We need a wheeled inspection robot for indoor switch rooms. Our utility customers still send someone round each shift to read meters, look through cabinet windows, check for hot joints and listen for partial discharge. The robot should do that round by itself and go back to its dock. I expect about 100 a year. It's a middle-priced product: cost matters, but it has to work every night for years.

The aisles are tight, so keep it within 600 mm wide in any pose, 800 mm long when driving, and 950 mm tall when travelling low. Two people must be able to lift it into a van, so 65 kg at most. It drives at 1 m/s, climbs a 1:12 ramp, gets over 15 mm door sills and stops at an open cable trench. The cameras have to work anywhere from 850 to 1,500 mm above the floor and get from bottom to top within 10 s. They must look all the way round, and from 40 degrees down to 80 degrees up. Leave capacity for another 0.5 kg of instruments up there. It should run 5 hours on a charge. The docks exist already: two flat contacts, centred 174 and 208 mm above the floor. I want a red stop button that halts all movement but leaves the computer running, and nothing may drop when the power goes.

We assemble, wire and test in house and have a small machine shop. Around us are the usual subcontractors: sheet metal, castings, machining, gears, mouldings, printed parts, painting and plating, circuit boards, cable sets. Motors, sensors and batteries come from catalogues. Customers will do basic service themselves, so the battery and wheels must be easy to reach.

## Design

**What the aisle and the cabinets ask for**

The cameras must travel at least 650 mm upwards on a machine that is under 950 mm tall when low. The hard cases are the arm held level, the foot of a ramp, a sill, and a jam during the lift. Height is the only movement needed from the lift; aiming belongs to the head.

**Lifting with one motor**

A telescopic mast is the obvious alternative. With the deck at 250 mm and a head about 140 mm tall, 560 mm remains for the closed mast. At 150 mm overlap each stage gives 410 mm, so it needs two moving stages, a cable that pays out 650 mm and a fixed column on the service deck. A folding arm only flexes its cable at the joints.

An arm with motors at shoulder, elbow and wrist adds freedom that nobody asked for. A 1.5 kg elbow drive alone adds 1.5 × 9.81 × 0.49 = 7 N m at the shoulder. I use two parallelograms instead. Rods keep the elbow case and wrist upright, and two toothed sectors make the links open together. The shoulder turns from 5 to 88 degrees and the head rises 933 mm, drifting only about 41 mm fore and aft.

Both links are 490 mm. Reaching 1,500 mm needs 392 mm; 490 mm is about the longest that folds with the elbow still inside the tail. The rod pins sit 55 mm behind and 72 mm above or below the main pivots. That diagonal keeps the lower rod's lever at 57 mm or more. A crank of the same length straight below the pivot would have 3 mm left at 88 degrees.

**Shoulder torque and balance**

With the arm near level, the weight moment is (4.6 × 0.98 + 1.6 × 0.735 + 2.3 × 0.49 + 3 × 0.245) × 9.81 = 74 N m, for head with payload and wrist, upper link, elbow and lower link, all estimated masses. Two 900 N gas springs push on the elbow case. Parked, they give 1,800 × 0.0347 = 62 N m at nominal force, and more as their rods go in. I expect about 7 N m left over, to be tested.

The 100 W servo drives through 25:1 planetary and 40:1 worm stages: 3,000 rpm becomes 18 degrees a second. The drive is rated 80 N m and 160 N m peak. With both springs flat the peak still lifts the arm, but the rating has only 8% to spare on estimated masses, so it isn't shown to carry the arm until the parts are weighed; if they come out over 8% heavier, the drive must grow. At peak the worm takes 160/0.04 = 4 kN axially, in a double-row angular contact bearing. The C45 output shaft sees about 46 MPa of torsional shear on the 26 mm section left under its keyseat. Its 6007 and 6005 bearings carry the overhung arm; the nearer sees roughly 220 N of arm weight, and at peak the worm's 4 kN alone puts about 2.6 kN on the 6005. The motor's brake holds the arm when power fails.

**Elbow, links and rods**

The upper link puts about 26 N m through the sectors. At 62 mm pitch radius that is 420 N, or some 42 MPa at the tooth root of a 12 mm wide, module 2 steel sector. The links are 8 mm 6061 plates with a spine between them, keyed to 20 mm shafts. Each link key presses on its plate with 1,300 N over 8 × 2.5 mm, 65 MPa. The lower link's main plate thickens to 20 mm at the hub, because the shoulder shaft holds it from one side only.

**Keeping the drive wheels on the floor**

Three casters and two rigid wheels would fail at the ramp: at its foot the casters bridge the corner and lift the wheels about 12 mm. So each 170 mm hub motor sits in a trailing arm with 19.6 mm travel each way. Both arms are keyed to one 25 mm shaft, so they rise together and the 424 mm track holds the body upright.

Each spring gives 2.9 × 46 = 133 N, or 107 N at the wheel, plus 29 N of motor: 136 N. Forward drive presses the trailing arms down, so at friction 0.6 the pair can pull 0.6 × 272/0.64 = 255 N. In reverse it unloads them and leaves 120 N. The ramp takes about 47 N at 58 kg.

**Aiming the cameras**

Tilting the whole head would swing its long tail into the wrist. Only two pods tilt, on a hollow shaft that also carries their leads: zoom camera on one side, thermal camera and lamp on the other. The discharge probe sits in the tail. The head pans on a hollow spindle in two 6805 bearings, with a 12.5 mm slip ring inside, so no cable winds up.

Each axis has a 0.75 N m worm gearmotor and a 3:1 spur stage, rated 2 N m. A wave spring adds drag against gear play: 100 N × 0.15 × 21 mm = 0.3 N m. The payload screws to the head's roof, which pans but doesn't tilt; with its centre at a pod's front face it would add 0.26 N m on tilt.

**Making a hundred a year**

The frame is laser-cut 6061 plate screwed together through tapped edges: a 6 mm base and two identical 8 mm walls. Outer panels are 1.5 mm steel, cut, bent and powder coated, which keeps their shapes to flat facets. The shoulder and wrist brackets, elbow halves and gearbox case are milled; each elbow half gets both its bearing seats in one set-up. Shafts and spacers are turned. The fourteen nylon covers and housings are sintered; moulds for so many shapes would not pay at this volume, and sintering allows the curved head shells. Motors, worm set, gas springs, bearings, sensors, drivers and computer are bought.

**Power, stop circuit and cable**

The 25.6 V, 30 Ah pack holds 768 Wh; 110 W for 5 hours takes 550 Wh. The stop button drops a safety relay, which opens the drive contactor, both drivers' safe torque off and the head motors' supply. The computer has its own rail. One 6 mm, twelve-core cable climbs the arm, with free loops at shoulder, elbow and wrist and plugs at the arm's foot and at the neck.

**Building and servicing it**

Frame and running gear come first, then the electrics. The shoulder is built on its plate at the bench and lowered in. Arm, gas springs and head follow, then panels, battery and hatch. A side cover comes off without disturbing the rail that carries the antenna.

The battery lifts out through the deck hatch, straight up and then back, which needs the arm at 23 degrees or more. If the robot is dead and parked, a 5 mm hexagon key in the worm's tip raises it: 9 degrees a turn, so about two turns. It takes 10 N m or more, because the motor's closed brake has to slip.

**Check against the brief**

- Width: met. The body is 504 mm; with the head turned sideways the total is about 530 mm.
- Length driving: met, 721 mm forwards with the head straight, and 737 mm in reverse, when the front casters swing out past the nose. Turned backwards and raised, its tail overhangs the nose by about 180 mm. That makes 900 mm, too long for driving, so the computer must straighten the head before the robot sets off.
- Height low: met, 832 mm with the pods level.
- Mass: to be weighed. The budget is 53 kg; adding up the parts points nearer 58 kg, before any ballast.
- Speed: met by the drive, 675 degrees a second on an 85 mm radius, 1 m/s.
- Ramp: pull is sufficient both ways; to be tested.
- Sill: to be tested. I expect 20 mm forwards but only 10 mm in reverse, so a 15 mm sill is missed backwards and must be taken nose first. That stays open: larger casters front and rear, stiffer wheel springs or both must mend it, unless the buyer, still to be asked, can do without reversing over sills. Ballast in the tail lowers both figures: a 15 mm sill asks √(40² − 25²)/25 = 1.25 times the load on an 80 mm caster, so 7 kg there takes 86 N more of the 255 N. The test must be run with the ballast in.
- Trench: missed at full speed. The floor sensors act on the wheel driver's stop inputs and see an edge about 230 mm ahead of the front casters, but 120 N stops 58 kg from 1 m/s in 58/(2 × 120) = 0.24 m, plus the reaction time. At 0.7 m/s it takes 0.12 m, so the robot must be held to that speed near the trenches on its map; to be tested. An open trench may be on no map, so the front floor sensors must look further ahead of the casters, past 65/(2 × 120) = 0.27 m at the full 65 kg plus the reaction time. The skirt would cut a flatter beam from where they sit, so they must go lower, and they mustn't take the head of a ramp for an edge; height, angle and range to be worked out.
- Camera height: met, 762 to 1,695 mm for the zoom camera and 10 mm lower for the thermal one.
- Lift time: 83/18 = 4.6 s plus starting and stopping; met.
- Aim: met, 180 degrees each way, 45 down and 90 up.
- Extra 0.5 kg: met as a load, included in the 74 N m. Four holes for 2.9 mm tapping screws, on a 40 mm square in the head's roof, hold it. It may stand 950 − 832 = 118 mm tall.
- Running time: met on the energy budget.
- Dock contacts: met, at 174 and 208 mm.
- Stop button and power loss: provided for; to be tested.
- Battery: met, it lifts out by the hatch with the arm up.
- Wheels: met only in part. With the robot jacked up, a wheel drops out below after two clamp screws, but its lead has no plug at the axle. Both leads end at the wheel driver under the left side cover, and the right wheel's runs there behind the battery. Each needs a plug by its axle, clear of the swing arm; type and place to be worked out.
- Years of nightly work: to be tested.
- Volume and cost: the processes suit 100 a year; not costed.

Weak spots remain. There is no bumper and no guard at the arm's pinch gaps. A safety-rated scanner must stop the robot short of people ahead, and a pressure-sensitive edge at the tail must stop it on touch, with the reversing speed set by test. A hand needs 100 mm, but rods and links run at most 91 mm apart between centres, and the folded links 124 mm at the elbow, less their own depth. So the rods must be covered, and a second such edge, under the upper link, must stop the lift before it squeezes a hand. Still to be worked out are the covers' shape through the whole lift, the tail edge's depth beside the dock's contacts, and the second edge's lead, as the arm's cable has no free core. A push of some 27 N from behind on the raised head may lift the tail. The front casters must move forward, on a longer base plate and nose, and ballast go low into the tail until it passes a push test at full height; the brief leaves 800 − 737 = 63 mm and, if the estimated mass holds, 65 − 58 = 7 kg for all of this. As 7 kg over the rear caster, 0.59 m behind the front ones, adds only 69 × 0.59/1.7 = 24 N, the lift may also have to stop at the 1,500 mm asked for. A stall at 160 N m near the top would put 124 N m into the link keys, 310 MPa on aluminium that yields near 276. The 2.1 kN at the head and 4.3 kN in the lower rod would also load the 6007 with 6.4 × 120/62 = 12 kN, above its static rating of about 10 kN. So the lift driver must be limited to its rated 80 N m above 75 degrees of shoulder, a setting that the model doesn't have yet; it halves these to 155 MPa and 6 kN. Below that angle a stall at peak puts at most 91 N m into the keys, 228 MPa.

I haven't put the covers, the edges, the safety-rated scanner, the front casters' move forward, the longer base plate and nose, the ballast, the lower floor sensors, the wheels' plugs, the mend for reversing over sills and the lift driver's limit into the model that follows. All of them hold up its release.

design.py (build123d, millimetres) builds the pieces and their assembly, and ends with product, the parts list, where each made piece names the folder of its shop programs. Its other words: bodies: what moves as one, the first standing still; joins: how the copies of a body hold; joints: a tree, each at 0 in the pose drawn; stops: copies that meet at the end of a range; loops: pins that close a linkage; couples: gears, screws, belts and cables; rolls: how it runs on the floor; springs: their two ends; cables: drawn only; order: each copy with the way it comes from, and how far; show: about six seconds of the product at work; along: threaded on before the wire is fixed; yearly: how many are made in a year; spec: the ratings, loads, sizes and flows of such a product; drives: what moves each axis; tools: tool points with their payload; unit: two parts of one bought reducer or screw; tolerances: datums, sizes and fits that matter, by piece. Part 1 of 5:

FILE: design.py
"""Indoor switchgear inspection robot: a wheeled base, a lifting arm of two geared parallelograms, and a pan-tilt camera head."""

import math
from bisect import bisect
from functools import cache
from itertools import accumulate

from build123d import *


# Body: the scanner end is -y, the lift drive lies on +x
half_length, half_width = 352, 250
deck_half, rail_in, rail_out, cover_in = 137, 138, 196.5, 197
ridge_z, end_z, deck_z, skirt_z, side_skirt_z = 280, 242, 250, 110, 62
corner_angle, slope_run, side_skirt_y = 31, 172, 217
skin, panel_gap = 1.5, 0.3
edge_break = 0.25  # brushed onto the cut edges of sheet that a hand meets
panel_half = deck_half - panel_gap
deck_seam_y, deck_fold_y, nose_y, nose_z = 192, 316, -256, 263
blister_x, blister_w, blister_y, blister_h = 90, 88, (-90, 112), 30
scanner_y, scanner_z, hood_z = -303, 265, 298
lamp_at, power_at, stop_at, reset_at, port_at = (-100, 236), (0, 235), (102, 245), (101, 210), (120, 273)
antenna_x, antenna_y, light_bar_y = 165, 206, 329
contact_z, dock_sensor_z, range_sensor_x, range_sensor_z = (208, 174), (227, 152), 80, (222, 229)
post_screw_x, front_post_z, rear_post_z, nose_post_y = (110, 96), (221, 150), (231, 141), -308
side_screw_at = (210, 240)

# Frame
base_t, wall_t, frame_y = 6, 8, 343
base_top, wall_out = skirt_z + base_t, deck_half + wall_t
wing_x, wing_y = 246, (96, 280)
wall_screw_y, wall_dowel_y = (-320, -250, -195, -90, 60, 190, 320), -172
wall_windows = ((-324, -290, 183, 225), (-266, -208, 168, 222), (-160, -96, 165, 225), (-15, 82, 160, 235), (115, 230, 140, 212), (264, 322, 183, 228))
arm_plate_y, arm_plate_top, arm_plate_t = (-255, -93), 256, 10
arm_plate_screw_y = (-240, -196, -152, -108)
bar_w, bar_h, bar_y, bar_screw_x = 20, 12, (-82, 186, 298), 96
bar_z = deck_z - skin - bar_h / 2
post_l, post_hole_y = 46, 336.5
rail_spacer_at = ((-100, 264), (100, 264), (-300, 170), (300, 170))
side_spacer_at = tuple((s * y, z) for y, z in (side_screw_at, (260, 128)) for s in (-1, 1))

# Running gear: both wheels trail from one shaft, so that they rise together and hold the body upright
wheel_d, wheel_w, wheel_x, axle_d, axle_flat = 170, 52, 212, 16, 6
swing_at, swing_in, swing_w, swing_range = (-225, 135), 146.8, 32, 5
swing_shaft_d, swing_bush_d, swing_pin_r, swing_pin_hole, clamp_screw_y, clamp_t = 25, 28, 86, 23, 18, 10
spring_y, spring_z, spring_d, spring_wire, spring_coils, spring_fitted, spring_free = -45, 108, 25, 2.5, 12, 64, 110
spring_x, seat_l, seat_screw_at = swing_in + swing_w / 2, 35, [(spring_y + s * 10, spring_z + spring_fitted + 11) for s in (-1, 1)]
caster_at, caster_d, caster_trail, caster_holes = ((0, 282), (105, -305), (-105, -305)), 80, 25, 48

# Electrics; a boxed unit has its middle, its turn or side, and its length, width, height and sockets
battery_size, battery_y, strap_y, strap_x, strap_t = (200, 166, 112), 78, (30, 130), 116, 2
pad_x, pad_t, pad_gap = 78, 3, 2
battery_stop_l, battery_stop_screw_x, battery_play = 160, 60, 0.5
wheel_lead_at, wheel_lead_hole, scanner_lead_y, scanner_lead_hole = (120, 80), 18, -272, 14
floor_sensor_at, floor_sensor_angle, floor_sensor_out, sensor_bracket_t, sensor_bracket_holes = (300, 122), 30, 19, 2, (12, 23)
base_units = {"Safety relay": ((-52, 222), 0, (96, 45, 60, 6)), "Contactor": ((62, 222), 0, (54, 44, 56, 4)), "Speaker": ((-85, 300), 0, (60, 50, 30, 1)), "Gas sensor": ((85, 302), 0, (56, 40, 26, 1))}
wall_units = {"Computer": ((172, 174), -1, (140, 110, 52, 16)), "Wheel driver": ((172, 157), 1, (140, 76, 34, 12)), "Lift driver": ((-134, 199), 1, (110, 76, 34, 6)),
              "Network switch": ((-232, 195), -1, (80, 64, 24, 6)), "Radio": ((-128, 195), -1, (80, 64, 24, 4))}
plug_l = 26
power_board_size, power_board_at, power_board_holes, standoff_l = (110, 76), (0, -300), (100, 66), 14
power_plugs = {"battery": (-47, 16), "button": (-47, -12), "safety": (-14, -31), "drives": (5.25, -31), "arm": (22, -31), "computer": (47, 21), "switch": (47, 7), "radio": (47, -7), "scanner": (47, -21)}

# Arm: two parallelograms, coupled at the elbow by a pair of toothed sectors
shoulder_at, link, lower_angle, upper_angle = (-234, 404), 490, 38, 33
lift_range = (-33, 50)
rod_back, rod_rise = 55, 72
sector_module, sector_teeth, sector_cut, sector_w, sector_key_angle, sector_backlash = 2, 62, 18, 12, 136.5, 0.1
elbow_gap = sector_module * sector_teeth
plate_in, plate_t, hub_t, hub_r, hub_run = 22, 8, 20, 55, 135
plate_out = plate_in + plate_t
case_half, fork_half, rod_half, rod_t, rod_bar_t = 20, 16.5, 15, 3, 5
rib_s, rib_n, rib_t = 196, 6, 16
press_fit = 0.02  # off the hole, for bearing rings and dowels
pivot_d, pivot_fit, cap_d, cap_t, cap_screw_r = 20, 0.02, 37, 3, 15
key_w, key_floor, key_reach = 6, 6.5, 12.8  # DIN 6885 on a 20 shaft
fork_depth, wrist_fork_y, cable_way_z, cable_way_w = 14, 42, (26, 52), 14
spine_l, spine_h, spine_pitch, lower_spine_s, upper_spine_s, upper_spine_n = 200, 20, 90, 290, 245, -4
cover_s, cover_n, cover_x, cover_wall = (166, 545), (-32, 50), (40, 62), 2.5
cover_post_s, cover_post, cover_screw_x = (245, 410), 12, 50
cover_post_n = cover_n[0] + cover_wall + cover_post / 2
gas_at, gas_crank, gas_x, gas_eye, gas_pin_d, gas_sleeve_d, gas_sleeve_bore, gas_pilot = (208, 20), 35, 43, 10, 12, 20, 8.4, 1
cable_hole_at, cable_hole_d, clip_at = (168, -10), 22, ((215, -22), (345, -22))
arm_cable_d, clip_ring, wrist_clip_run = 6, (10, 5), 21
duct_s, duct_screw_at, duct_t = (56, 488), ((110, 15.5), (400, 19)), 3
duct_wall, duct_notch_s = 1.6, (200, 255)
upper_pockets = ((137, 190, upper_spine_n), (212, 300, upper_spine_n), (423, 457, 2))
rod_pin_grip, clip_groove = 2 * case_half + 0.1, (6, 0.75)  # the groove of an E-clip DIN 6799 6
rod_screw_s = (link / 2 - 8, link / 2 + 8)
case_screw_at = ((-73, 25), (-73, -25), (67, 98), (67, -98), (-12, 100), (-12, -100))
case_dowel_at, elbow_cover_screw_z = ((-72, 0), (52, 100)), (78, -78)

# Lift drive: a worm set whose motor points down and back
drive_angle, worm_centres, worm_x, worm_ratio = -50, 50, 98, 40
bracket_x, gearbox_x, drum_r, drum_screw_r, worm_end = (46, 62), (62, 124), 58, 50, 78
gear_cap_d, gear_cap_t, gear_room_d, plug_angle = 112, 7, 87, 140
flange_d, flange_screw_r, stop_d, stop_r, stop_angle, over_travel = 70, 27, 10, 44, 220, 3
thrust_z, thrust_d, thrust_w, worm_ring_m, worm_ring_l, worm_ring_hex, worm_plug_z = 44, 32, 13, 33, 12, 22, -30
bearing_spacer_d, bearing_spacer_bore, bearing_spacer_t, cap_abutment_d = 36, 25.1, 2, 29.5  # the abutment of a sealed 6005
encoder_lead_angle, encoder_notch_at = 102, (54, -100)
motor_end, motor_holes = 255, 35.4  # 42 mm planetary gearhead: four holes on a 50 circle, 35 pilot
foot_x, foot_y, foot_t = (-32, 122), (-251, -107), 12
foot_top = arm_plate_top + foot_t
foot_screw_at = [(x, y) for x in (-18, 28, 107) for y in (-238, -118)]
bracket_screw_y, fork_screw_x = (-238, -200, -166, -128), 11
bracket_dowel_y, fork_dowel_y, foot_dowel_at, dowel_d = (-219, -147), 10, ((5, -238), (5, -118)), 5
arm_socket_at = (-48, -205)

# Head: from the pan axis at the belly
neck_back, neck_top, belly_rise = 22, 110, 120
tilt_z, pod_x, shell_wall, bezel_y = 71, 130, 2.5, (-52, -40)
pan_range, tilt_range = (-180, 180), (-45, 90)
head_rows = [(-64, -44, 44, 8, 124, (3, 4), tilt_z), (-48, -59, 59, 1, 135, (3.2, 4.5), tilt_z), (-25, -68, 68, 0, 140, (3.5, 5), tilt_z), (10, -70, 70, 0, 141, (3.6, 5), tilt_z),
             (78, -69, 69, 1, 141, (3.6, 5), tilt_z), (116, -65, 65, 15, 140, (3.6, 5), 74), (175, -57, 57, 27, 137, (3.6, 5), 79), (260, -45, 45, 43, 133, (3.6, 5), 86)]
head_seam = ((-80, 91), (-42, 89), (-20, tilt_z), (20, tilt_z), (55, 64), (88, 42), (112, 39), (275, 61))
pod_rows = [(bezel_y[0], -44, 44, -56, 56, 3.0, 0), (-36, -46, 46, -59, 59, 2.9, 0), (-5, -46, 46, -58, 58, 2.6, 0), (92, -44, 44, -54, 54, 2.3, 0)]
probe_z, zoom_window_d, thermal_window_d, thermal_z, spot_z = 90, 62, 48, -10, 35
gear_module, pinion_teeth, wheel_teeth, gear_backlash, tilt_motor_angle = 1, 21, 63, 0.05, 35
pinion_w, pinion_bore, tilt_wheel_z, spindle_bore, tilt_shaft_d, tilt_shaft_bore = 7, 6, (2, 8), 13, 20, 12
gear_centres = gear_module * (pinion_teeth + wheel_teeth) / 2
floor_z, floor_t, cheek_in, cheek_t, shelf_z, shelf_t = 9, 4, 36, 10, 49, 3
floor_top, cheek_out = floor_z + floor_t, cheek_in + cheek_t
housing_screw_r, spindle_screw_r, hub_screw_r = 32, 9.5, 14
cheek_screw_y, shelf_post_at = (-24, 24, 68), [(x, y) for x in (-27, 27) for y in (38, 74)]
belly_screw_at, shell_screw_at = ((-29, -35), (29, -35), (-13, 70), (13, 70)), ((-24, -51), (24, -51), (-24, 224), (24, 224))
gearmotor_holes = [(x, y) for x in (-9, 24) for y in (-9, 9)]
head_board_size, head_board_at, head_board_holes = (64, 80), (0, 168, 50), (56, 72)
head_plugs = {"arm": (-12, 35), "pan": (-12, -35), "tilt": (12, -35), "pan angle": (-27, -22), "tilt angle": (27, -22), "probe": (-27, -8), "zoom": (27, 9), "thermal": (27, -3), "switch": (27.5, 17.5)}
carrier_x, carrier_z, carrier_t = 95, -30, 4
camera_screw_at, bezel_screw_y, pod_screw_y = [(x, y) for x in (-15, 15) for y in (-22, 10)], (-31, 6), (-20, -6)
bezel_web, belly_head, lead_hole, flat_depth = 4.5, 6, 13, 1
encoder_ring_w, reader_r, reader_t, reader_holes = 6, 28, 8, 10
drag_bore, drag_d, drag_gap, drag_washer_t = 37, 46, 2, 0.5
tilt_pin_d, tilt_pin_z, tilt_stop_d, tilt_stop_r = 4, 11, 5, 23.5
slip_ring_d, slip_ring_l, slip_ear_t, slip_finger_x, neck_socket_m = 12.5, 24, 1.5, -22.5, 14
head_switch_size, head_switch_at, head_switch_holes = (30, 36, 12), (37, 76), 24
roof_screw_at, roof_z = [(x, y) for x in (-20, 20) for y in (24, 64)], max(r[4] for r in head_rows)  # for added instruments

PX, NX, PY, NY, PZ, NZ = (Vector(v) for v in ((1, 0, 0), (-1, 0, 0), (0, 1, 0), (0, -1, 0), (0, 0, 1), (0, 0, -1)))
SIDES = (1, -1)
BASE = (Align.CENTER, Align.CENTER, Align.MIN)
PITCH = {3: 0.5, 4: 0.7, 5: 0.8, 6: 1.0, 8: 1.25, 12: 1.5, 14: 1.0, 33: 1.0}
TAP_DRILL = {3: 2.5, 4: 3.3, 5: 4.2, 6: 5.0, 8: 6.8, 12: 10.5, 14: 13.0}
CLEARANCE = {3: 3.4, 4: 4.5, 5: 5.5, 6: 6.6, 8: 9.0}
COUNTERBORE = {3: 6.5, 4: 8.0, 5: 10.0, 6: 11.0}


def polar(r, angle, x=0.0, y=0.0):
    return x + r * math.cos(math.radians(angle)), y + r * math.sin(math.radians(angle))


def ring(r, count, z, start=0.0):
    return [(*polar(r, start + 360 * k / count), z) for k in range(count)]


def corners(w, h, x=0.0, y=0.0):
    return [(x + a * w / 2, y + b * h / 2) for a in SIDES for b in SIDES]


def level(points, z):
    return [(x, y, z) for x, y in points]


def across(at, angle=0.0):
    """A frame on an arm axis: X at that angle in the arm's plane, Z along the robot's x."""
    return Location(Plane((0, *at), x_dir=(0, *polar(1, angle)), z_dir=PX))


def on(points, axis):
    """Places on a face, with Z along axis."""
    return [Location(Plane(p, z_dir=axis)) for p in points]


def end_y(x):
    """The body's end in plan: square across the deck, then cut back."""
    return half_length - (x - deck_half) * math.tan(math.radians(corner_angle))


def top_z(x, y):
    return ridge_z - (ridge_z - end_z) * max(abs(y) - end_y(x) + slope_run, 0) / slope_run


lower_pivot = polar(link, lower_angle, *shoulder_at)
upper_pivot = (lower_pivot[0], lower_pivot[1] + elbow_gap)
wrist_at = polar(link, 180 - upper_angle, *upper_pivot)
fork_at, lower_pin_at = ((y + rod_back, z - rod_rise) for y, z in (shoulder_at, lower_pivot))
upper_pin_at, wrist_pin_at = ((y + rod_back, z + rod_rise) for y, z in (upper_pivot, wrist_at))
gas_foot = polar(gas_at[1], lower_angle + 90, *polar(gas_at[0], lower_angle, *shoulder_at))
gas_head = (lower_pivot[0], lower_pivot[1] + gas_crank)
gas_angle = math.degrees(math.atan2(gas_head[1] - gas_foot[1], gas_head[0] - gas_foot[0]))
timing = 180 / sector_teeth - (lower_angle - upper_angle)  # turns the upper link's keyways, so that tooth meets gap
tilt_motor_at = polar(gear_centres, tilt_motor_angle, 0, tilt_z)

shoulder, drive, lower = across(shoulder_at), across(shoulder_at, drive_angle), across(shoulder_at, lower_angle)
elbow = across((lower_pivot[0], lower_pivot[1] + elbow_gap / 2))
upper, wrist = across(wrist_at, -upper_angle), across(wrist_at)
worm = drive * Location(Plane((0, worm_centres, worm_x), x_dir=PY, z_dir=PX))
head = Pos(0, wrist_at[0] + neck_back, wrist_at[1] + belly_rise)


# ---------------------------------------------------------------- sketches and holes

def closed(arcs):
    """A face from (start, middle, end) arcs, joined by straight lines; a sharp corner has no middle."""
    edges = []
    for (a, m, b), following in zip(arcs, arcs[1:] + arcs[:1]):
        if m is not None:
            edges.append(Edge.make_three_point_arc(a, m, b))
        if (following[0] - b).length > 1e-6:
            edges.append(Edge.make_line(b, following[0]))
    face = Face(Wire(edges))
    return face if face.normal_at().Z > 0 else -face


def outline(points, plane=Plane.XY):
    """A polygon; a corner given as (x, y, r) is rounded."""
    spots, arcs = [Vector(p[0], p[1]) for p in points], []
    for k, p in enumerate(points):
        here = spots[k]
        if len(p) < 3:
            arcs.append((here, None, here))
            continue
        u, v = (spots[k - 1] - here).normalized(), (spots[(k + 1) % len(spots)] - here).normalized()
        half = math.acos(u.dot(v)) / 2
        back = p[2] / math.tan(half)
        arcs.append((here + u * back, here + (u + v).normalized() * (p[2] / math.sin(half) - p[2]), here + v * back))
    return plane * closed(arcs)


def wrapped(circles, plane=Plane.XY):
    """The outline that runs anticlockwise round circles (x, y, r) on their tangents; a negative radius is a hollow."""
    normals, arcs = [], []
    for (x0, y0, r0), (x1, y1, r1) in zip(circles, circles[1:] + circles[:1]):
        normals.append(math.degrees(math.atan2(y1 - y0, x1 - x0) - math.acos((r0 - r1) / math.hypot(x1 - x0, y1 - y0))))
    for k, (x, y, r) in enumerate(circles):
        turn = (normals[k] - normals[k - 1]) % 360 - 360 * (r < 0)
        a, m, b = (Vector(polar(r, normals[k - 1] + f * turn, x, y)) for f in (0, 0.5, 1))
        arcs.append((a, m if r else None, b))
    return plane * closed(arcs)


def window(x0, x1, y0, y1, r, plane=Plane.XY):
    return outline([(x0, y0, r), (x1, y0, r), (x1, y1, r), (x0, y1, r)], plane)


def stepped(steps, start=0.0, bore=0.0, edge=0.5):
    """The half section of a turned piece from (diameter, to z) steps, with a chamfer at each end and on each shoulder."""
    points, z = [], start
    for k, (d, to) in enumerate(steps):
        before, after = steps[k - 1][0] if k else 0, steps[k + 1][0] if k + 1 < len(steps) else 0
        points += [(d / 2 - edge, z), (d / 2, z + edge)] if edge and d - before > 3 * edge else [(d / 2, z)]
        points += [(d / 2, to - edge), (d / 2 - edge, to)] if edge and d - after > 3 * edge else [(d / 2, to)]
        z = to
    return outline([(bore / 2, start), *points, (bore / 2, z)], Plane.XZ)


def strip(points, t, r, plane=Plane.XY):
    """The section of a bent sheet: its outer line runs through points, the metal lies on the left, r is the inside radius."""
    spots = [Vector(p) for p in points]
    ways = [(b - a).normalized() for a, b in zip(spots, spots[1:])]
    left = [PZ.cross(w) for w in ways]
    near, far = [tuple(spots[0])[:2]], [tuple(spots[0] + left[0] * t)[:2]]
    for k, p in enumerate(spots[1:-1]):
        inward = ways[k].cross(ways[k + 1]).Z > 0
        q = p + (left[k] + left[k + 1]) * (t / (1 + left[k].dot(left[k + 1])))
        near.append((p.X, p.Y, r + t * inward))
        far.append((q.X, q.Y, r + t * (not inward)))
    return outline([*near, tuple(spots[-1])[:2], tuple(spots[-1] + left[-1] * t)[:2], *far[::-1]], plane)


def teeth(module, count, backlash, cut=None):
    """Involute teeth of 20 degrees, a gap on +X; with cut, only so many teeth, on a wedge from the centre."""
    pitch, tip, root = module * count / 2, module * (count / 2 + 1), module * (count / 2 - 1.25)
    base, step = pitch * math.cos(math.radians(20)), 360 / count
    involute = lambda r: math.degrees(math.sqrt(max(r * r / base / base - 1, 0)) - math.acos(min(base / r, 1)))
    half = lambda r: step / 4 - math.degrees(backlash / 2 / pitch) + involute(pitch) - involute(r)
    radii = [max(base, root) + (tip - max(base, root)) * f for f in (0, 0.2, 0.45, 0.7, 1)]
    first, last = (-cut // 2, cut // 2) if cut else (0, count)
    edges, here = [], polar(root, first * step)
    for k in range(first, last):
        middle = (k + 0.5) * step
        rise, fall = ([polar(r, middle + side * half(r)) for r in radii] for side in (-1, 1))
        foot, heel = (polar(root, middle + side * half(root)) for side in (-1, 1))
        edges += [Edge.make_line(here, foot), Edge.make_spline(rise), Edge.make_three_point_arc(rise[-1], polar(tip, middle), fall[-1]), Edge.make_spline(fall[::-1])]
        edges += [Edge.make_line(foot, rise[0]), Edge.make_line(fall[0], heel)] if base > root else []
        here = heel
    end = polar(root, last * step)
    edges += [Edge.make_line(here, end)] + ([Edge.make_line(end, (0, 0)), Edge.make_line((0, 0), polar(root, first * step))] if cut else [])
    return Face(Wire(edges))


def hole(points, along, d, depth, **more):
    return [dict(at=Vector(p), along=Vector(along), d=d, depth=depth, **more) for p in points]


def tapped(m, points, along, length, through=False):
    return hole(points, along, TAP_DRILL[m], length + (0 if through else 2.5 * PITCH[m]), tap=m, thread=length, blind=not through)


def passing(m, points, along, depth, sunk=False, head=0):
    """Clearance holes: plain, countersunk for ISO 10642, or counterbored head deep."""
    return hole(points, along, CLEARANCE[m], depth, sink=2.24 * m * sunk, counterbore=(COUNTERBORE[m], head) if head else None)


def reamed(d, points, along, depth, through=True):
    return hole(points, along, d, depth, ream=True, blind=not through, sink=d + 0.6)


def seat(d, points, along, depth):
    """A bored seat with a flat floor and a lead-in."""
    return hole(points, along, d, depth, seat=True, sink=d + 0.8)


def cable_way(at, z0, z1, d):
    """A hole through a thick plate, chamfered at both mouths so that it doesn't chafe."""
    return [h for z, along in ((z0, PZ), (z1, NZ)) for h in hole([(*at, z)], along, d, (z1 - z0) / 2, sink=d + 1.6)]


def hole_section(h):
    r, depth = h["d"] / 2, h["depth"]
    mouth = h.get("tap", h["d"]) / 2
    points = [(0, 0)]
    if h.get("counterbore"):
        points += [(h["counterbore"][0] / 2, 0), (h["counterbore"][0] / 2, h["counterbore"][1]), (mouth, h["counterbore"][1])]
    elif h.get("sink"):
        points += [(h["sink"] / 2, 0), (mouth, h["sink"] / 2 - mouth)]
    else:
        points += [(mouth, 0)]
    if h.get("tap") and h["thread"] < depth:
        points += [(mouth, h["thread"]), (r, h["thread"]), (r, depth)]
    else:
        points += [(mouth, depth)]
    return outline(points + [(0, depth + (0.6 * r if h.get("blind") else 0))], Plane.XZ)


drilling = {}  # for each piece: its shape before the holes and the brushing, and the holes


def drilled(blank, *groups):
    holes = [h for group in groups for h in group]
    with BuildPart() as part:
        add(blank)
        add([Solid.revolve(Plane(h["at"], z_dir=h["along"]) * hole_section(h), 360, Axis(h["at"], h["along"])) for h in holes], mode=Mode.SUBTRACT)
    done = part.part
    drilling[done] = blank, holes
    return done


def brushed(sheet, *groups, t=skin):
    """A drilled piece of sheet with its cut edges broken on both faces; sheet lists the solids of its flats and bends."""
    with BuildPart() as blank:
        add(sheet)
    is_bend = lambda face: face.geom_type == GeomType.CYLINDER and any(e.length > 2 * t for e in face.edges().filter_by(GeomType.LINE))
    rim = [e for face in blank.faces() if 2 * face.area / face.outer_wire().length < t and not is_bend(face) for e in face.edges()]
    rim = [e for e in rim if sum(map(e.is_same, rim)) == 1]
    with BuildPart() as part:
        add([s.chamfer(edge_break, None, [e for e in s.edges() if any((e @ 0.5 - cut @ 0.5).length < 1e-3 for cut in rim)]) for s in sheet])
    done = drilled(part.part, *groups)
    drilling[done] = blank.part, drilling[done][1]
    return done


def folded(faces, bends, seams=(), t=skin, r=skin):
    """Sheet folded inward from its outer faces (corners in order). bends and seams are pairs of faces that share an edge."""
    faces = [[Vector(p) for p in face] for face in faces]
    middle = [sum(face, Vector()) / len(face) for face in faces]
    inside = sum(middle, Vector()) / len(middle)
    normals = [(face[1] - face[0]).cross(face[2] - face[1]).normalized() for face in faces]
    normals = [n if n.dot(m - inside) > 0 else -n for n, m in zip(normals, middle)]
    cuts, solids = {}, []
    for i, j in (*bends, *seams):
        half = math.acos(normals[i].dot(normals[j])) / 2
        back = (r + t) * math.tan(half) if (i, j) in bends else t * math.tan(half) + 0.15
        line, corner = normals[i].cross(normals[j]).normalized(), next(p for p in faces[j] if abs((p - faces[i][0]).dot(normals[i])) < 1e-6)
        for k in (i, j):
            into = normals[k].cross(line)
            into = into if into.dot(middle[k] - corner) > 0 else -into
            cuts[k, i + j - k] = corner + into * back, into, line, math.degrees(2 * half)
    for (k, _), (edge, into, _, _) in cuts.items():
        kept = []
        for p, q in zip(faces[k], faces[k][1:] + faces[k][:1]):
            a, b = (p - edge).dot(into), (q - edge).dot(into)
            kept += [p] * (a >= 0) + ([p + (q - p) * (a / (a - b))] if a * b < 0 else [])
        faces[k] = kept
    for i, j in bends:
        (edge, _, line, angle), spans = cuts[i, j], []
        for k in (i, j):
            spans.append([(p - edge).dot(line) for p in faces[k] if abs((p - cuts[k, i + j - k][0]).dot(cuts[k, i + j - k][1])) < 1e-6])
        a, b = edge + line * max(map(min, spans)), edge + line * min(map(max, spans))
        solids.append(Solid.revolve(Face(Wire.make_polygon([a, b, b - normals[i] * t, a - normals[i] * t])), angle, Axis(a - normals[i] * (r + t), line)))
        root = cuts[j, i][0] - line * (cuts[j, i][0] - edge).dot(line)
        ends = [root + (p - edge) for p in (a, b)]
        faces[j] = [next((q for q in ends if (q - p).length < r), p) for p in faces[j]]
    return solids + [Solid.extrude(Face(Wire.make_polygon(face)), -normal * t) for face, normal in zip(faces, normals)]


# ---------------------------------------------------------------- sculpted shells

def section(x, y0, y1, z0, z1, n, mid):
    """The outline across X at x: y0 to y1 wide at height mid, z0 to z1 high; n (above, below): 2 an ellipse, 6 nearly square."""
    y, half, edges = (y0 + y1) / 2, (y1 - y0) / 2, []
    for high, power in zip((z1 - mid, z0 - mid), n):
        turns = [k * math.pi / 400 for k in range(401)]
        rise = [abs(math.sin(t)) ** (2 / power) if 0 < k < 400 else 0 for k, t in enumerate(turns)]
        fine = [Vector(x, y + half * math.copysign(abs(math.cos(t)) ** (2 / power), math.cos(t)), mid + high * r) for t, r in zip(turns, rise)]
        run = [0, *accumulate((b - a).length for a, b in zip(fine, fine[1:]))]
        spots = [(bisect(run, s := run[-1] * k / 12) - 1, s) for k in range(1, 12)]
        points = [fine[0], *(fine[i] + (fine[i + 1] - fine[i]) * ((s - run[i]) / (run[i + 1] - run[i])) for i, s in spots), fine[-1]]
        ways = [Vector(0, 0, way * high).normalized() * (run[-1] / 12) for way in (1, -1)]
        edges.append(Edge.make_spline(points, ways, parameters=list(range(13)), scale=False))
    return Wire(edges)


def rounded(s, depth, how):
    """Rows that close the end s over depth: a "dome", or "flat" with an edge of that radius."""
    x, y0, y1, z0, z1, n, mid = s
    y, out = (y0 + y1) / 2, []
    for f in (0.12, 0.2, 0.3, 0.4, 0.5, 0.6, 0.7, 0.8, 0.87, 0.93, 0.97, 0.99, 1):
        k, edge = (f, 0) if how == "dome" else (1, abs(depth) * (1 - f))
        out.append((x + depth * (1 - math.sqrt(1 - f * f)), y + (y0 - y) * k + edge, y + (y1 - y) * k - edge, mid + (z0 - mid) * k + edge, mid + (z1 - mid) * k - edge, n, mid))
    return out


def even(rows, count=26):
    """Rows at even steps, on curves that pass through the given ones and never overshoot them."""
    flat = [(*r[:5], *(r[5] if isinstance(r[5], tuple) else (r[5], r[5])), r[6]) for r in rows]
    steps = [math.hypot(b[0] - a[0], max(abs(v - u) for u, v in zip(a[1:5], b[1:5]))) for a, b in zip(flat, flat[1:])]
    rates = [[(v - u) / h for u, v in zip(a, b)] for a, b, h in zip(flat, flat[1:], steps)]
    slopes = [rates[0], *([2 * p * q / (p + q) if p * q > 0 else 0 for p, q in zip(a, b)] for a, b in zip(rates, rates[1:])), rates[-1]]
    out = []
    for i in range(count):
        s, k = i * sum(steps) / (count - 1), 0
        while k < len(steps) - 1 and s > steps[k]:
            s, k = s - steps[k], k + 1
        t, h = s / steps[k], steps[k]
        r = [(1 + 2 * t) * (1 - t) ** 2 * a + t * (1 - t) ** 2 * h * p + t * t * (3 - 2 * t) * b + t * t * (t - 1) * h * q for a, b, p, q in zip(flat[k], flat[k + 1], slopes[k], slopes[k + 1])]
        out.append((*r[:5], (r[5], r[6]), r[7]))
    return out


def sculpted(rows, wall, start, end):
    """A smooth solid along y through rows (y, x0, x1, z0, z1, n, mid), closed by (depth, how) at each end; with wall, the room inside it."""
    slope = lambda k, i: (rows[min(k + 1, len(rows) - 1)][i] - rows[max(k - 1, 0)][i]) / (rows[min(k + 1, len(rows) - 1)][0] - rows[max(k - 1, 0)][0])
    laid = [(r[0], *(r[i] + wall * math.hypot(1, slope(k, i)) * (1 if i % 2 else -1) for i in range(1, 5)), *r[5:]) for k, r in enumerate(rows)]
    for way, (depth, how) in ((1, start), (-1, end)):
        first, *rest = laid[::way]
        laid = (rounded((first[0] + way * wall, *first[1:]), way * max(depth - wall, 1), how) + rest)[::way]
    return Solid.make_loft([Plane((0, 0, 0), x_dir=PY, z_dir=PZ) * section(*r) for r in even(laid)])


@cache
def head_body(wall=0.0):
    return sculpted(head_rows, wall, (7 + wall, "flat"), (8, "flat"))


@cache
def pod_body(wall=0.0):
    return sculpted(pod_rows, wall, (4, "flat"), (70, "dome"))


# ---------------------------------------------------------------- frame

def unit_holes(at, turn, size):
    """The four screws in the ears of a boxed unit."""
    w, h = size[0] + 12, size[1] - 14
    return corners(*((h, w) if turn else (w, h)), *at)


nose_slope = Vector(0, -(nose_z - end_z), half_length + nose_y).normalized()
nose_height = lambda y: end_z + (nose_z - end_z) * (y + half_length) / (half_length + nose_y)
nose_angle = math.degrees(math.atan2(nose_slope.Z, nose_slope.Y))
base_unit_screws = [p for unit in base_units.values() for p in unit_holes(*unit)]
wall_unit_screws = [(side, p) for at, side, size in wall_units.values() for p in unit_holes(at, 0, size)]
caster_screws = [p for at in caster_at for p in corners(caster_holes, caster_holes, *at)]
strap_screws = [(s * strap_x, y) for s in SIDES for y in strap_y]
battery_stop_y = [battery_y + s * (battery_size[1] / 2 + battery_play + bar_w / 2) for s in SIDES]
battery_stop_screws = [(s * battery_stop_screw_x, y) for y in battery_stop_y for s in SIDES]
power_board_screws = corners(*power_board_holes, *power_board_at)
wall_screws = [(s * (deck_half + wall_t / 2), y) for s in SIDES for y in wall_screw_y]
wall_dowels = [(s * (deck_half + wall_t / 2), wall_dowel_y) for s in SIDES]
posts = [(-post_hole_y, z, 180) for z in front_post_z] + [(post_hole_y, z, 0) for z in rear_post_z]  # y, z and the way that each faces
posts += [(*polar(post_hole_y - half_length, nose_angle, nose_post_y, nose_height(nose_post_y)), nose_angle)]
post_at = [post[:2] for post in posts]
frame_screws = [(y, arm_plate_top - arm_plate_t / 2) for y in arm_plate_screw_y] + [(y, bar_z) for y in bar_y]
sensor_bracket_screws = [(s * y, z) for s in SIDES for y, z in (polar(-back, -floor_sensor_angle, *floor_sensor_at) for back in sensor_bracket_holes)]
swing_pin_at = (swing_at[0] + swing_pin_r, swing_at[1])


@cache
def make_base_plate():
    """Its wings close the bays of the computer and the wheel driver from below."""
    half = [(wall_out, -frame_y, 2), (wall_out, wing_y[0], 2), (wing_x, wing_y[0], 6), (wing_x, wing_y[1], 6), (wall_out, wing_y[1], 2), (wall_out, frame_y, 2)]
    with BuildPart() as part:
        extrude(outline(half + [(-x, y, r) for x, y, r in half[::-1]]), base_t)
        with BuildSketch():
            for name in ("Speaker", "Gas sensor"):
                with Locations(base_units[name][0]), GridLocations(12, 0, 3, 1):
                    SlotOverall(30, 6, rotation=90)
        extrude(amount=base_t, mode=Mode.SUBTRACT)
    return drilled(part.part, passing(4, level(wall_screws, 0), PZ, base_t), tapped(6, level(caster_screws, 0), PZ, base_t, True), tapped(5, level(battery_stop_screws, 0), PZ, base_t, True),
                   tapped(4, level(base_unit_screws + strap_screws, 0), PZ, base_t, True), hole([(s * wheel_lead_at[0], wheel_lead_at[1], 0) for s in SIDES], PZ, wheel_lead_hole, base_t),
                   reamed(4 - press_fit, level(wall_dowels, base_t), NZ, base_t), hole(level(power_board_screws, 0), PZ, 4.2, base_t, ream=True))  # for clinch standoffs M3


@cache
def make_frame_wall():
    """Lies in X (the robot's y) and Y (its z); both sides take the same piece."""
    crease, top, low = end_y(wall_out) - slope_run - 1, ridge_z - skin, top_z(wall_out, frame_y) - 2
    with BuildPart() as part:
        extrude(outline([(-frame_y, base_top), (frame_y, base_top), (frame_y, low, 4), (crease, top, 20), (-crease, top, 20), (-frame_y, low, 4)]), wall_t)
        for y0, y1, z0, z1 in wall_windows:
            extrude(window(y0, y1, z0, z1, 12), wall_t, mode=Mode.SUBTRACT)
    unit_screws = sorted({p for _, p in wall_unit_screws})
    return drilled(part.part, passing(5, level(frame_screws + post_at, wall_t), NZ, wall_t), passing(4, level(rail_spacer_at[2:] + side_spacer_at, wall_t), NZ, wall_t),
                   *[passing(4, level(rail_spacer_at[:2], z), along, wall_t / 2, sunk=True) for z, along in ((0, PZ), (wall_t, NZ))],  # flush screws let the hatch lift out
                   seat(swing_bush_d, level([swing_at], wall_t), NZ, wall_t), hole(level([swing_pin_at], wall_t), NZ, swing_pin_hole, wall_t), tapped(6, level(seat_screw_at, wall_t), NZ, wall_t, True),
                   tapped(4, level(unit_screws + sensor_bracket_screws, wall_t), NZ, wall_t, True),
                   tapped(4, [(y, base_top, wall_t / 2) for y in wall_screw_y], PY, 12), reamed(4, [(wall_dowel_y, base_top, wall_t / 2)], PY, 8, through=False))


@cache
def make_arm_plate():
    with BuildPart() as part:
        extrude(window(-deck_half, deck_half, *arm_plate_y, 1), arm_plate_t)
        extrude(wrapped([(*encoder_notch_at, 5), (encoder_notch_at[0], arm_plate_y[1], 5)]), arm_plate_t, mode=Mode.SUBTRACT)  # the encoder's lead is laid in
    edges = [tapped(5, [(s * deck_half, y, arm_plate_t / 2) for y in arm_plate_screw_y], NX * s, 14) for s in SIDES]
    return drilled(part.part, tapped(8, level(foot_screw_at, arm_plate_t), NZ, arm_plate_t, True), tapped(12, level([arm_socket_at], arm_plate_t), NZ, arm_plate_t, True),
                   reamed(dowel_d - press_fit, level(foot_dowel_at, arm_plate_t), NZ, arm_plate_t), *edges)


@cache
def make_cross_bar():
    with BuildPart() as part:
        Box(2 * deck_half, bar_w, bar_h)
    return drilled(part.part, tapped(4, [(s * bar_screw_x, 0, bar_h / 2) for s in SIDES], NZ, bar_h, True), *[tapped(5, [(s * deck_half, 0, 0)], NX * s, 14) for s in SIDES])


@cache
def make_panel_post():
    """Stands out from the frame wall along X, and carries an end panel on its +Y face."""
    front = half_length - skin - post_hole_y
    with BuildPart() as part:
        with Locations((post_l / 2, front - bar_w / 2)):
            Box(post_l, bar_w, bar_h)
    return drilled(part.part, tapped(5, [(0, 0, 0)], PX, 14), tapped(4, [(deck_half - x, front, 0) for x in post_screw_x], NY, 10))


def spacer(d, length, m):
    with BuildPart() as part:
        revolve(stepped([(d, length)]), Axis.Z)
    return drilled(part.part, tapped(m, [(0, 0, 0)], PZ, 2.75 * m), tapped(m, [(0, 0, length)], NZ, 2.75 * m))


@cache
def make_rail_spacer():
    return spacer(12, rail_out - skin - wall_out, 4)


@cache
def make_side_spacer():
    return spacer(12, half_width - skin - wall_out, 4)


@cache
def make_battery_stop():
    with BuildPart() as part:
        Box(battery_stop_l, bar_w, bar_h, align=BASE)
    return drilled(part.part, passing(5, [(s * battery_stop_screw_x, 0, bar_h) for s in SIDES], NZ, bar_h))


@cache
def make_sensor_bracket():
    """Stands out from the frame wall along X; its floor sensor looks along Z, under the skirt."""
    with BuildPart() as part:
        extrude(strip([(floor_sensor_out + 11, 0), (0, 0), (0, -sensor_bracket_holes[1] - 6)], sensor_bracket_t, sensor_bracket_t, Plane.XZ), 12, both=True)
    return drilled(part.part, hole([(floor_sensor_out, 0, 0)], NZ, 12.5, sensor_bracket_t), passing(4, [(0, 0, -back) for back in sensor_bracket_holes], PX, sensor_bracket_t))


@cache
def make_battery_strap():
    w, h, foot = battery_size[0] / 2 + 3, battery_size[2] + pad_gap + strap_t, strap_x + 8
    with BuildPart() as part:
        extrude(strip([(foot, strap_t), (w, strap_t), (w, h), (-w, h), (-w, strap_t), (-foot, strap_t)], strap_t, strap_t, Plane.XZ), 12.5, both=True)
    return drilled(part.part, passing(4, [(s * strap_x, 0, strap_t) for s in SIDES], NZ, strap_t))


# ---------------------------------------------------------------- running gear

@cache
def make_swing_arm():
    """From its pivot, in X (the robot's y) and Y (its z); both sides take the same piece."""
    axle_x, axle_y, pocket_x, top = -swing_at[0], wheel_d / 2 - swing_at[1], spring_y - swing_at[0], spring_z + 4 - swing_at[1]
    bottom = axle_y - axle_flat + 0.4
    with BuildPart() as part:
        extrude(wrapped([(0, 0, 19), (axle_x - 24, bottom + 6, 6), (axle_x + 26, bottom + 6, 6), (axle_x + 24, top - 8, 8), (pocket_x - 20, top + 30, -30), (swing_pin_r, 0, 13)]), swing_w)
        with BuildSketch():
            with Locations((axle_x, axle_y - 10)):
                SlotCenterToCenter(20, axle_d, rotation=90)
            add([wrapped([(34, -4, 11), (60, -8, 12)]), wrapped([(104, -19, 10), (130, -26, 8)])])
        extrude(amount=swing_w, mode=Mode.SUBTRACT)
        add(keyway(0, 0, 0, swing_w), mode=Mode.SUBTRACT)
    return drilled(part.part, seat(pivot_d, [(0, 0, swing_w)], NZ, swing_w), reamed(8 - press_fit, [(swing_pin_r, 0, swing_w)], NZ, swing_w),
                   hole([(pocket_x, top, swing_w / 2)], NY, spring_d + 1, 4), tapped(6, [(axle_x + s * clamp_screw_y, bottom, swing_w / 2) for s in SIDES], PY, 15))


@cache
def make_axle_clamp():
    with BuildPart() as part:
        extrude(window(-14, 14, -28, 28, 4), clamp_t)
    return drilled(part.part, passing(6, [(0, s * clamp_screw_y, clamp_t) for s in SIDES], NZ, clamp_t))


swing_half, swing_key_l = swing_in + swing_w - 0.5, 25
swing_keyseats = [(key_w, key_floor, s * spring_x - swing_key_l / 2, s * spring_x + swing_key_l / 2) for s in SIDES]


@cache
def make_swing_shaft():
    with BuildPart() as part:
        revolve(stepped([(pivot_d - pivot_fit, -swing_in), (swing_shaft_d, swing_in), (pivot_d - pivot_fit, swing_half)], -swing_half), Axis.Z)
        add([keyseat(*size) for size in swing_keyseats], mode=Mode.SUBTRACT)
    return drilled(part.part, *[tapped(8, [(0, 0, s * swing_half)], NZ * s, 16) for s in SIDES])


@cache
def make_spring_seat():
    """Stands out from the frame wall along X; the spring's pocket is underneath."""
    rise = seat_screw_at[0][1] - spring_z - spring_fitted
    with BuildPart() as part:
        with Locations((seat_l / 2, 0, -4)):
            Box(seat_l, 40, 25, align=BASE)
    return drilled(part.part, hole([(spring_x - wall_out, 0, -4)], PZ, spring_d + 1, 4), passing(6, [(seat_l, y - spring_y, rise) for y, _ in seat_screw_at], NX, seat_l, head=seat_l - 23))


@cache
def make_wheel_spring():
    with BuildPart() as part:
        revolve(stepped([(spring_d, spring_fitted)], bore=spring_d - 2 * spring_wire, edge=0), Axis.Z)
    return part.part


# ---------------------------------------------------------------- body panels

def body_facets(x0, x1):
    """End, slope, top, slope and end of the body between x0 and x1, from nose to tail."""
    line = lambda x: [(x, -end_y(x), skirt_z), (x, -end_y(x), end_z), (x, slope_run - end_y(x), ridge_z), (x, end_y(x) - slope_run, ridge_z), (x, end_y(x), end_z), (x, end_y(x), skirt_z)]
    a, b = line(x0), line(x1)
    return [[a[k], a[k + 1], b[k + 1], b[k]] for k in range(5)]


antenna_foot = Vector(antenna_x, antenna_y, top_z(antenna_x, antenna_y))
antenna_axis = Vector(math.tan(math.radians(corner_angle)), 1, slope_run / (ridge_z - end_z)).normalized()


def rail(side):
    """Caps the frame wall and carries an antenna; it stays on when the side cover comes off."""
    top, end = end_y(rail_out) - slope_run, end_y(rail_out)
    faces = body_facets(rail_in, rail_out) + [[(rail_out, -top, ridge_z), (rail_out, top, ridge_z), (rail_out, top - 8, ridge_z - 25), (rail_out, 8 - top, ridge_z - 25)]]
    faces += [[(rail_out, s * end, skirt_z), (rail_out, s * end, end_z - 8), (rail_out, s * (end - 26), end_z - 24), (rail_out, s * (end - 26), skirt_z)] for s in (-1, 1)]
    flip = lambda p: Vector(side * p[0], p[1], p[2])
    sheet = folded([[flip(p) for p in face] for face in faces], [(2, 1), (2, 3), (1, 0), (3, 4), (2, 5), (0, 6), (4, 7)])
    return brushed(sheet, passing(4, [(side * rail_out, y, z) for y, z in rail_spacer_at], NX * side, skin), hole([flip(tuple(antenna_foot))], -flip(tuple(antenna_axis)), 12.5, skin))


@cache
def make_left_rail():
    return rail(1)


@cache
def make_right_rail():
    return rail(-1)


@cache
def make_side_cover():
    facets = body_facets(cover_in + 1, half_width)
    side = [facets[0][3], *(facet[2] for facet in facets), (half_width, side_skirt_y, side_skirt_z), (half_width, -side_skirt_y, side_skirt_z)]
    sheet = folded([side, *facets], [(0, k) for k in range(1, 6)], seams=[(k, k + 1) for k in range(1, 5)])
    return brushed(sheet, passing(4, [(half_width, y, z) for y, z in side_spacer_at], NX, skin))


tail_slope = Vector(0, deck_z - end_z, half_length - deck_fold_y).normalized()
scanner_lead_at = (0, scanner_lead_y, nose_height(scanner_lead_y))
hood_screws = [(x, y, nose_height(y)) for x, y in corners(100, 40, 0, -292)]
light_bar = Plane((0, light_bar_y, deck_z - (deck_z - end_z) * (light_bar_y - deck_fold_y) / (half_length - deck_fold_y)), x_dir=PX, z_dir=tail_slope)
contact_block_screws = corners(66, 40, 0, sum(contact_z) / 2)
blister_screws = [(blister_x - 36, -60), (blister_x - 30, 70), (blister_x + 30, 70)]
front_screws = [(s * post_screw_x[0], -half_length, z) for s in SIDES for z in front_post_z]
nose_screws = [(s * post_screw_x[0], nose_post_y, nose_height(nose_post_y)) for s in SIDES]
rear_screws = [(s * x, half_length, z) for s in SIDES for x, z in zip(post_screw_x, rear_post_z)]
front_sensors, rear_sensors = ([(s * range_sensor_x, y, z) for s in SIDES] for y, z in zip((-half_length, half_length), range_sensor_z))


@cache
def make_front_panel():
    with BuildPart() as part:
        extrude(strip([(nose_y, nose_z - 14), (nose_y, nose_z), (-half_length, end_z), (-half_length, skirt_z)], skin, skin, Plane.YZ), panel_half, both=True)
    return brushed(part.solids(), passing(4, front_screws, PY, skin), passing(4, nose_screws, -nose_slope, skin), hole(front_sensors, PY, 12.5, skin),
                   passing(3, hood_screws, -nose_slope, skin), hole([scanner_lead_at], -nose_slope, scanner_lead_hole, skin))


@cache
def make_rear_panel():
    with BuildPart() as part:
        extrude(strip([(half_length, skirt_z), (half_length, end_z), (deck_fold_y, deck_z), (deck_seam_y + panel_gap, deck_z)], skin, skin, Plane.YZ), panel_half, both=True)
        extrude(window(-25, 25, -3, 3, 1, light_bar), -skin, mode=Mode.SUBTRACT)
        for z in contact_z:
            extrude(window(-25, 25, z - 8, z + 8, 4, Plane.XZ.offset(-half_length)), skin, mode=Mode.SUBTRACT)
    return brushed(part.solids(), passing(4, [(s * bar_screw_x, bar_y[2], deck_z) for s in SIDES], NZ, skin), passing(4, rear_screws, NY, skin), hole(rear_sensors, NY, 12.5, skin),
                   hole(level([lamp_at, power_at], deck_z), NZ, 22.3, skin), hole(level([stop_at, reset_at, port_at], deck_z), NZ, 16.2, skin),
                   hole([(0, half_length, z) for z in dock_sensor_z], NY, 12.5, skin), passing(3, [(x, half_length, z) for x, z in contact_block_screws], NY, skin))


@cache
def make_deck_hatch():
    front, back = arm_plate_y[1] + panel_gap, deck_seam_y - panel_gap
    with BuildPart() as part:
        extrude(outline([(-panel_half, front, 1), (70, front, 1), (70, -2, 4), (126, -2, 4), (126, front, 1), (panel_half, front, 1), (panel_half, back, 1), (-panel_half, back, 1)]), skin)
    return brushed(part.solids(), passing(4, level(hatch_screws, skin), NZ, skin), passing(3, level(blister_screws, skin), NZ, skin))


hatch_screws = [(-bar_screw_x, bar_y[0]), (-bar_screw_x, bar_y[1]), (bar_screw_x, bar_y[1])]


@cache
def make_blister():
    """Covers the lift motor's tail and plugs where they pass the deck."""
    plan = lambda less: outline([(blister_x - blister_w / 2 + less, blister_y[0] + less, 3), (blister_x + blister_w / 2 - less, blister_y[0] + less, 3),
                                 (blister_x + blister_w / 2 - less, blister_y[1] - less, 40 - less), (blister_x - blister_w / 2 + less, blister_y[1] - less, 40 - less)])
    with BuildPart() as part:
        extrude(plan(0), blister_h)
        fillet(part.faces().sort_by(Axis.Z)[-1].edges(), 2.5)
        extrude(plan(2.5), blister_h - 2.5, mode=Mode.SUBTRACT)
        extrude(outline([(blister_y[0] - 1, -1), (-6, -1), (-33, blister_h + 1), (blister_y[0] - 1, blister_h + 1)], Plane.YZ.offset(71.5)), 53, mode=Mode.SUBTRACT)
        with Locations(*blister_screws):
            Cylinder(4, blister_h - 2, align=BASE)
    return drilled(part.part, hole(level(blister_screws, 0), PZ, 2.3, 11))


scanner_screws = [(s * 20, scanner_y, scanner_z - 3) for s in SIDES]


@cache
def make_scanner_hood():
    """A faceted pedestal on the sloping nose; the scanner stands sunk in it."""
    rear = nose_y - 4
    foot = lambda less: [(x, y, nose_height(y) - less) for x, y in ((-90 + 1.6 * less, rear - less), (-84 + 1.6 * less, -347 + less), (84 - 1.6 * less, -347 + less), (90 - 1.6 * less, rear - less))]
    top = lambda less: [(x, y, hood_z - less) for x, y in ((-57 + less, rear - less), (-52 + less, -334 + less), (52 - less, -334 + less), (57 - less, rear - less))]
    with BuildPart() as part:
        loft([Face(Wire.make_polygon(rim(0))) for rim in (foot, top)], ruled=True)
        for s in SIDES:
            corner = Plane((s * 52, -314, hood_z), z_dir=Vector(s * 0.42, -0.8, 0.42))
            split(bisect_by=corner, keep=Keep.BOTTOM)
        add(Solid.make_loft([Wire.make_polygon([(x, max(y, -314), z) for x, y, z in rim(3)]) for rim in (foot, top)], ruled=True), mode=Mode.SUBTRACT)
        with Locations((0, scanner_y + 2, scanner_z - 3)):
            Box(57, 54, hood_z - scanner_z + 2, align=BASE)
        for p in hood_screws:
            with Locations(Plane(p, z_dir=nose_slope)):
                Cylinder(4.5, hood_z - p[2] - 1, align=BASE)
        with Locations((0, scanner_y, scanner_z)):
            Box(51, 51, 40, align=BASE, mode=Mode.SUBTRACT)
        with Locations((0, scanner_y + 28, scanner_z - 4)):  # the scanner's lead
            Box(14, 12, 22, align=BASE, mode=Mode.SUBTRACT)
        extrude(outline([(-20, hood_z + 1), (0, 262), (20, hood_z + 1)], Plane.XZ.offset(-scanner_y)), 50, mode=Mode.SUBTRACT)
    return drilled(part.part, hole(hood_screws, nose_slope, 2.3, 11), hole([(x, y, z - 14) for x, y, z in scanner_screws], PZ, 6.5, 14), passing(3, scanner_screws, PZ, 3))


contact_screws = [(s * 15, z) for s in SIDES for z in contact_z]


@cache
def make_contact_block():
    """Insulates the two charging bars; X across, Y up, Z out of the tail."""
    with BuildPart() as part:
        extrude(window(-39, 39, contact_z[1] - 10, contact_z[0] + 10, 4), 10)
        for z in contact_z:
            extrude(window(-24.5, 24.5, z - 7.5, z + 7.5, 4), -4)
            extrude(window(-28.3, 28.3, z - 6.3, z + 6.3, 0.3, Plane.XY.offset(10)), -7, mode=Mode.SUBTRACT)
    return drilled(part.part, passing(4, level(contact_screws, -4), PZ, 7), hole(level(contact_block_screws, 0), PZ, 2.3, 8.7))


@cache
def make_charging_bar():
    with BuildPart() as part:
        extrude(window(-28, 28, -6, 6, 5), 12)
    return drilled(part.part, tapped(4, [(x, 0, 0) for x, z in contact_screws if z == contact_z[0]], PZ, 7))


# ---------------------------------------------------------------- shoulder (X along the motor or the robot's y, Z along its x)

bracket_screws = [(sum(bracket_x) / 2, y) for y in bracket_screw_y]
fork_screws = [(s * fork_screw_x, fork_at[0]) for s in SIDES]
bracket_dowels = [(sum(bracket_x) / 2, y) for y in bracket_dowel_y]
fork_dowels = [(0, fork_at[0] - s * fork_dowel_y) for s in SIDES]
motor_screws = [(worm_end, worm_centres + a, worm_x + b) for a, b in corners(motor_holes, motor_holes)]
plug_axis = Vector(polar(1, plug_angle))
plug_at = plug_axis * (drum_r - 1) + Vector(0, 0, worm_x)

@cache
def make_arm_foot():
    """Of each pair of dowels, one stands in a hole and the other in a slot."""
    in_holes, in_slots = zip(bracket_dowels, fork_dowels, foot_dowel_at)
    with BuildPart() as part:
        extrude(window(*foot_x, *foot_y, 10), foot_t)
        with BuildSketch(), Locations(*in_slots):
            SlotCenterToCenter(2, dowel_d + 0.03, rotation=90)
        extrude(amount=foot_t, mode=Mode.SUBTRACT)
    return drilled(part.part, passing(8, level(foot_screw_at, 0), PZ, foot_t), passing(6, level(bracket_screws + fork_screws, 0), PZ, foot_t, head=6.5), reamed(dowel_d, level(in_holes, 0), PZ, foot_t))


@cache
def make_shoulder_bracket():
    x0, x1, low = *bracket_x, foot_top - shoulder_at[1]
    with BuildPart() as part:
        extrude(wrapped([(0, 0, drum_r), (-46, -88, -30), (-16, low, 0), (118, low, 0), (98, -100, 20)], Plane.XY.offset(x0)), x1 - x0)
        extrude(wrapped([(18, -100, 12), (70, -100, 12), (52, -70, 10)], Plane.XY.offset(x0)), x1 - x0, mode=Mode.SUBTRACT)
    return drilled(part.part, seat(62 - press_fit, [(0, 0, x1)], NZ, 11), hole([(0, 0, x1 - 11)], NZ, 55, 5),  # bearing 6007
                   passing(6, ring(drum_screw_r, 6, x0, drive_angle), PZ, x1 - x0, head=6.5), reamed(stop_d - press_fit, [(*polar(stop_r, stop_angle), x0)], PZ, x1 - x0),
                   tapped(6, [(y - shoulder_at[0], low, x) for x, y in bracket_screws], PY, 16),
                   reamed(dowel_d - press_fit, [(y - shoulder_at[0], low, x) for x, y in bracket_dowels], PY, 10, through=False))


@cache
def make_rod_fork():
    """The fixed pivot of the lower rod, which is its origin."""
    low = foot_top - fork_at[1]
    with BuildPart() as part:
        extrude(wrapped([(0, 0, 12), (-16, low, 0), (16, low, 0)]), case_half, both=True)
        with Locations((0, 20 - fork_depth)):
            Box(40, 40, 2 * fork_half, mode=Mode.SUBTRACT)
    return drilled(part.part, hole([(0, 0, case_half)], NZ, 8, 2 * case_half, ream=True), tapped(6, [(0, low, x) for x, _ in fork_screws], PY, 16),
                   reamed(dowel_d - press_fit, [(y - fork_at[0], low, x) for x, y in fork_dowels], PY, 10, through=False))


@cache
def make_gearbox_case():
    x0, x1 = gearbox_x
    with BuildPart() as part:
        extrude(wrapped([(0, 0, drum_r), (67, 16, -10.5), (worm_end - 1, 27.5, 1), (worm_end - 1, 71.5, 1), (-22, 64.5, 8), (-41, 56, -10.5)], Plane.XY.offset(x0)), x1 - x0)
    bore = lambda t: [(t, worm_centres, worm_x)]
    return drilled(part.part, seat(gear_room_d, [(0, 0, x1)], NZ, x1 - x0 - 6), hole([(0, 0, x0 + 6)], NZ, 62, 6, seat=True),  # the main bearing centres the case
                   seat(35, bore(worm_end), NX, 4.5), hole(bore(worm_end - 4.5), NX, thrust_d, worm_end - 4.5 - thrust_z, seat=True, tap=worm_ring_m, thread=worm_ring_l + 2),
                   hole(bore(thrust_z), NX, 26, thrust_z + 16), hole(bore(-16), NX, 13 - press_fit, 8.5, ream=True),  # bearings 3002 and HK 0908
                   hole(bore(worm_plug_z - 10), PX, 10, 10), tapped(8, bore(worm_plug_z), PX, -24.5 - worm_plug_z, True),  # a hexagon key reaches the worm's tip
                   tapped(4, ring(drum_screw_r, 6, x1), NZ, 8), tapped(6, ring(drum_screw_r, 6, x0), PZ, 13), tapped(3, motor_screws, NX, 9),
                   hole([plug_at + plug_axis], -plug_axis, 10, 1), tapped(5, [plug_at], -plug_axis, drum_r - gear_room_d / 2, True))


@cache
def make_gearbox_cap():
    x1 = gearbox_x[1]
    with BuildPart() as part:
        revolve(stepped([(gear_room_d - 0.04, x1), (gear_cap_d, x1 + gear_cap_t)], x1 - 10, bore=41, edge=1), Axis.Z)
        revolve(outline([(0, x1 - 10), (24, x1 - 10), (23.5, x1 - 9.5), (23.5, x1 + 2.3), (0, x1 + 2.3)], Plane.XZ), Axis.Z, mode=Mode.SUBTRACT)  # the floating bearing 6005
    return drilled(part.part, passing(4, ring(drum_screw_r, 6, x1 + gear_cap_t), NZ, gear_cap_t, sunk=True), tapped(3, encoder_screws, NZ, 8))


encoder_screws = ring(27.5, 3, gearbox_x[1] + gear_cap_t, 30)
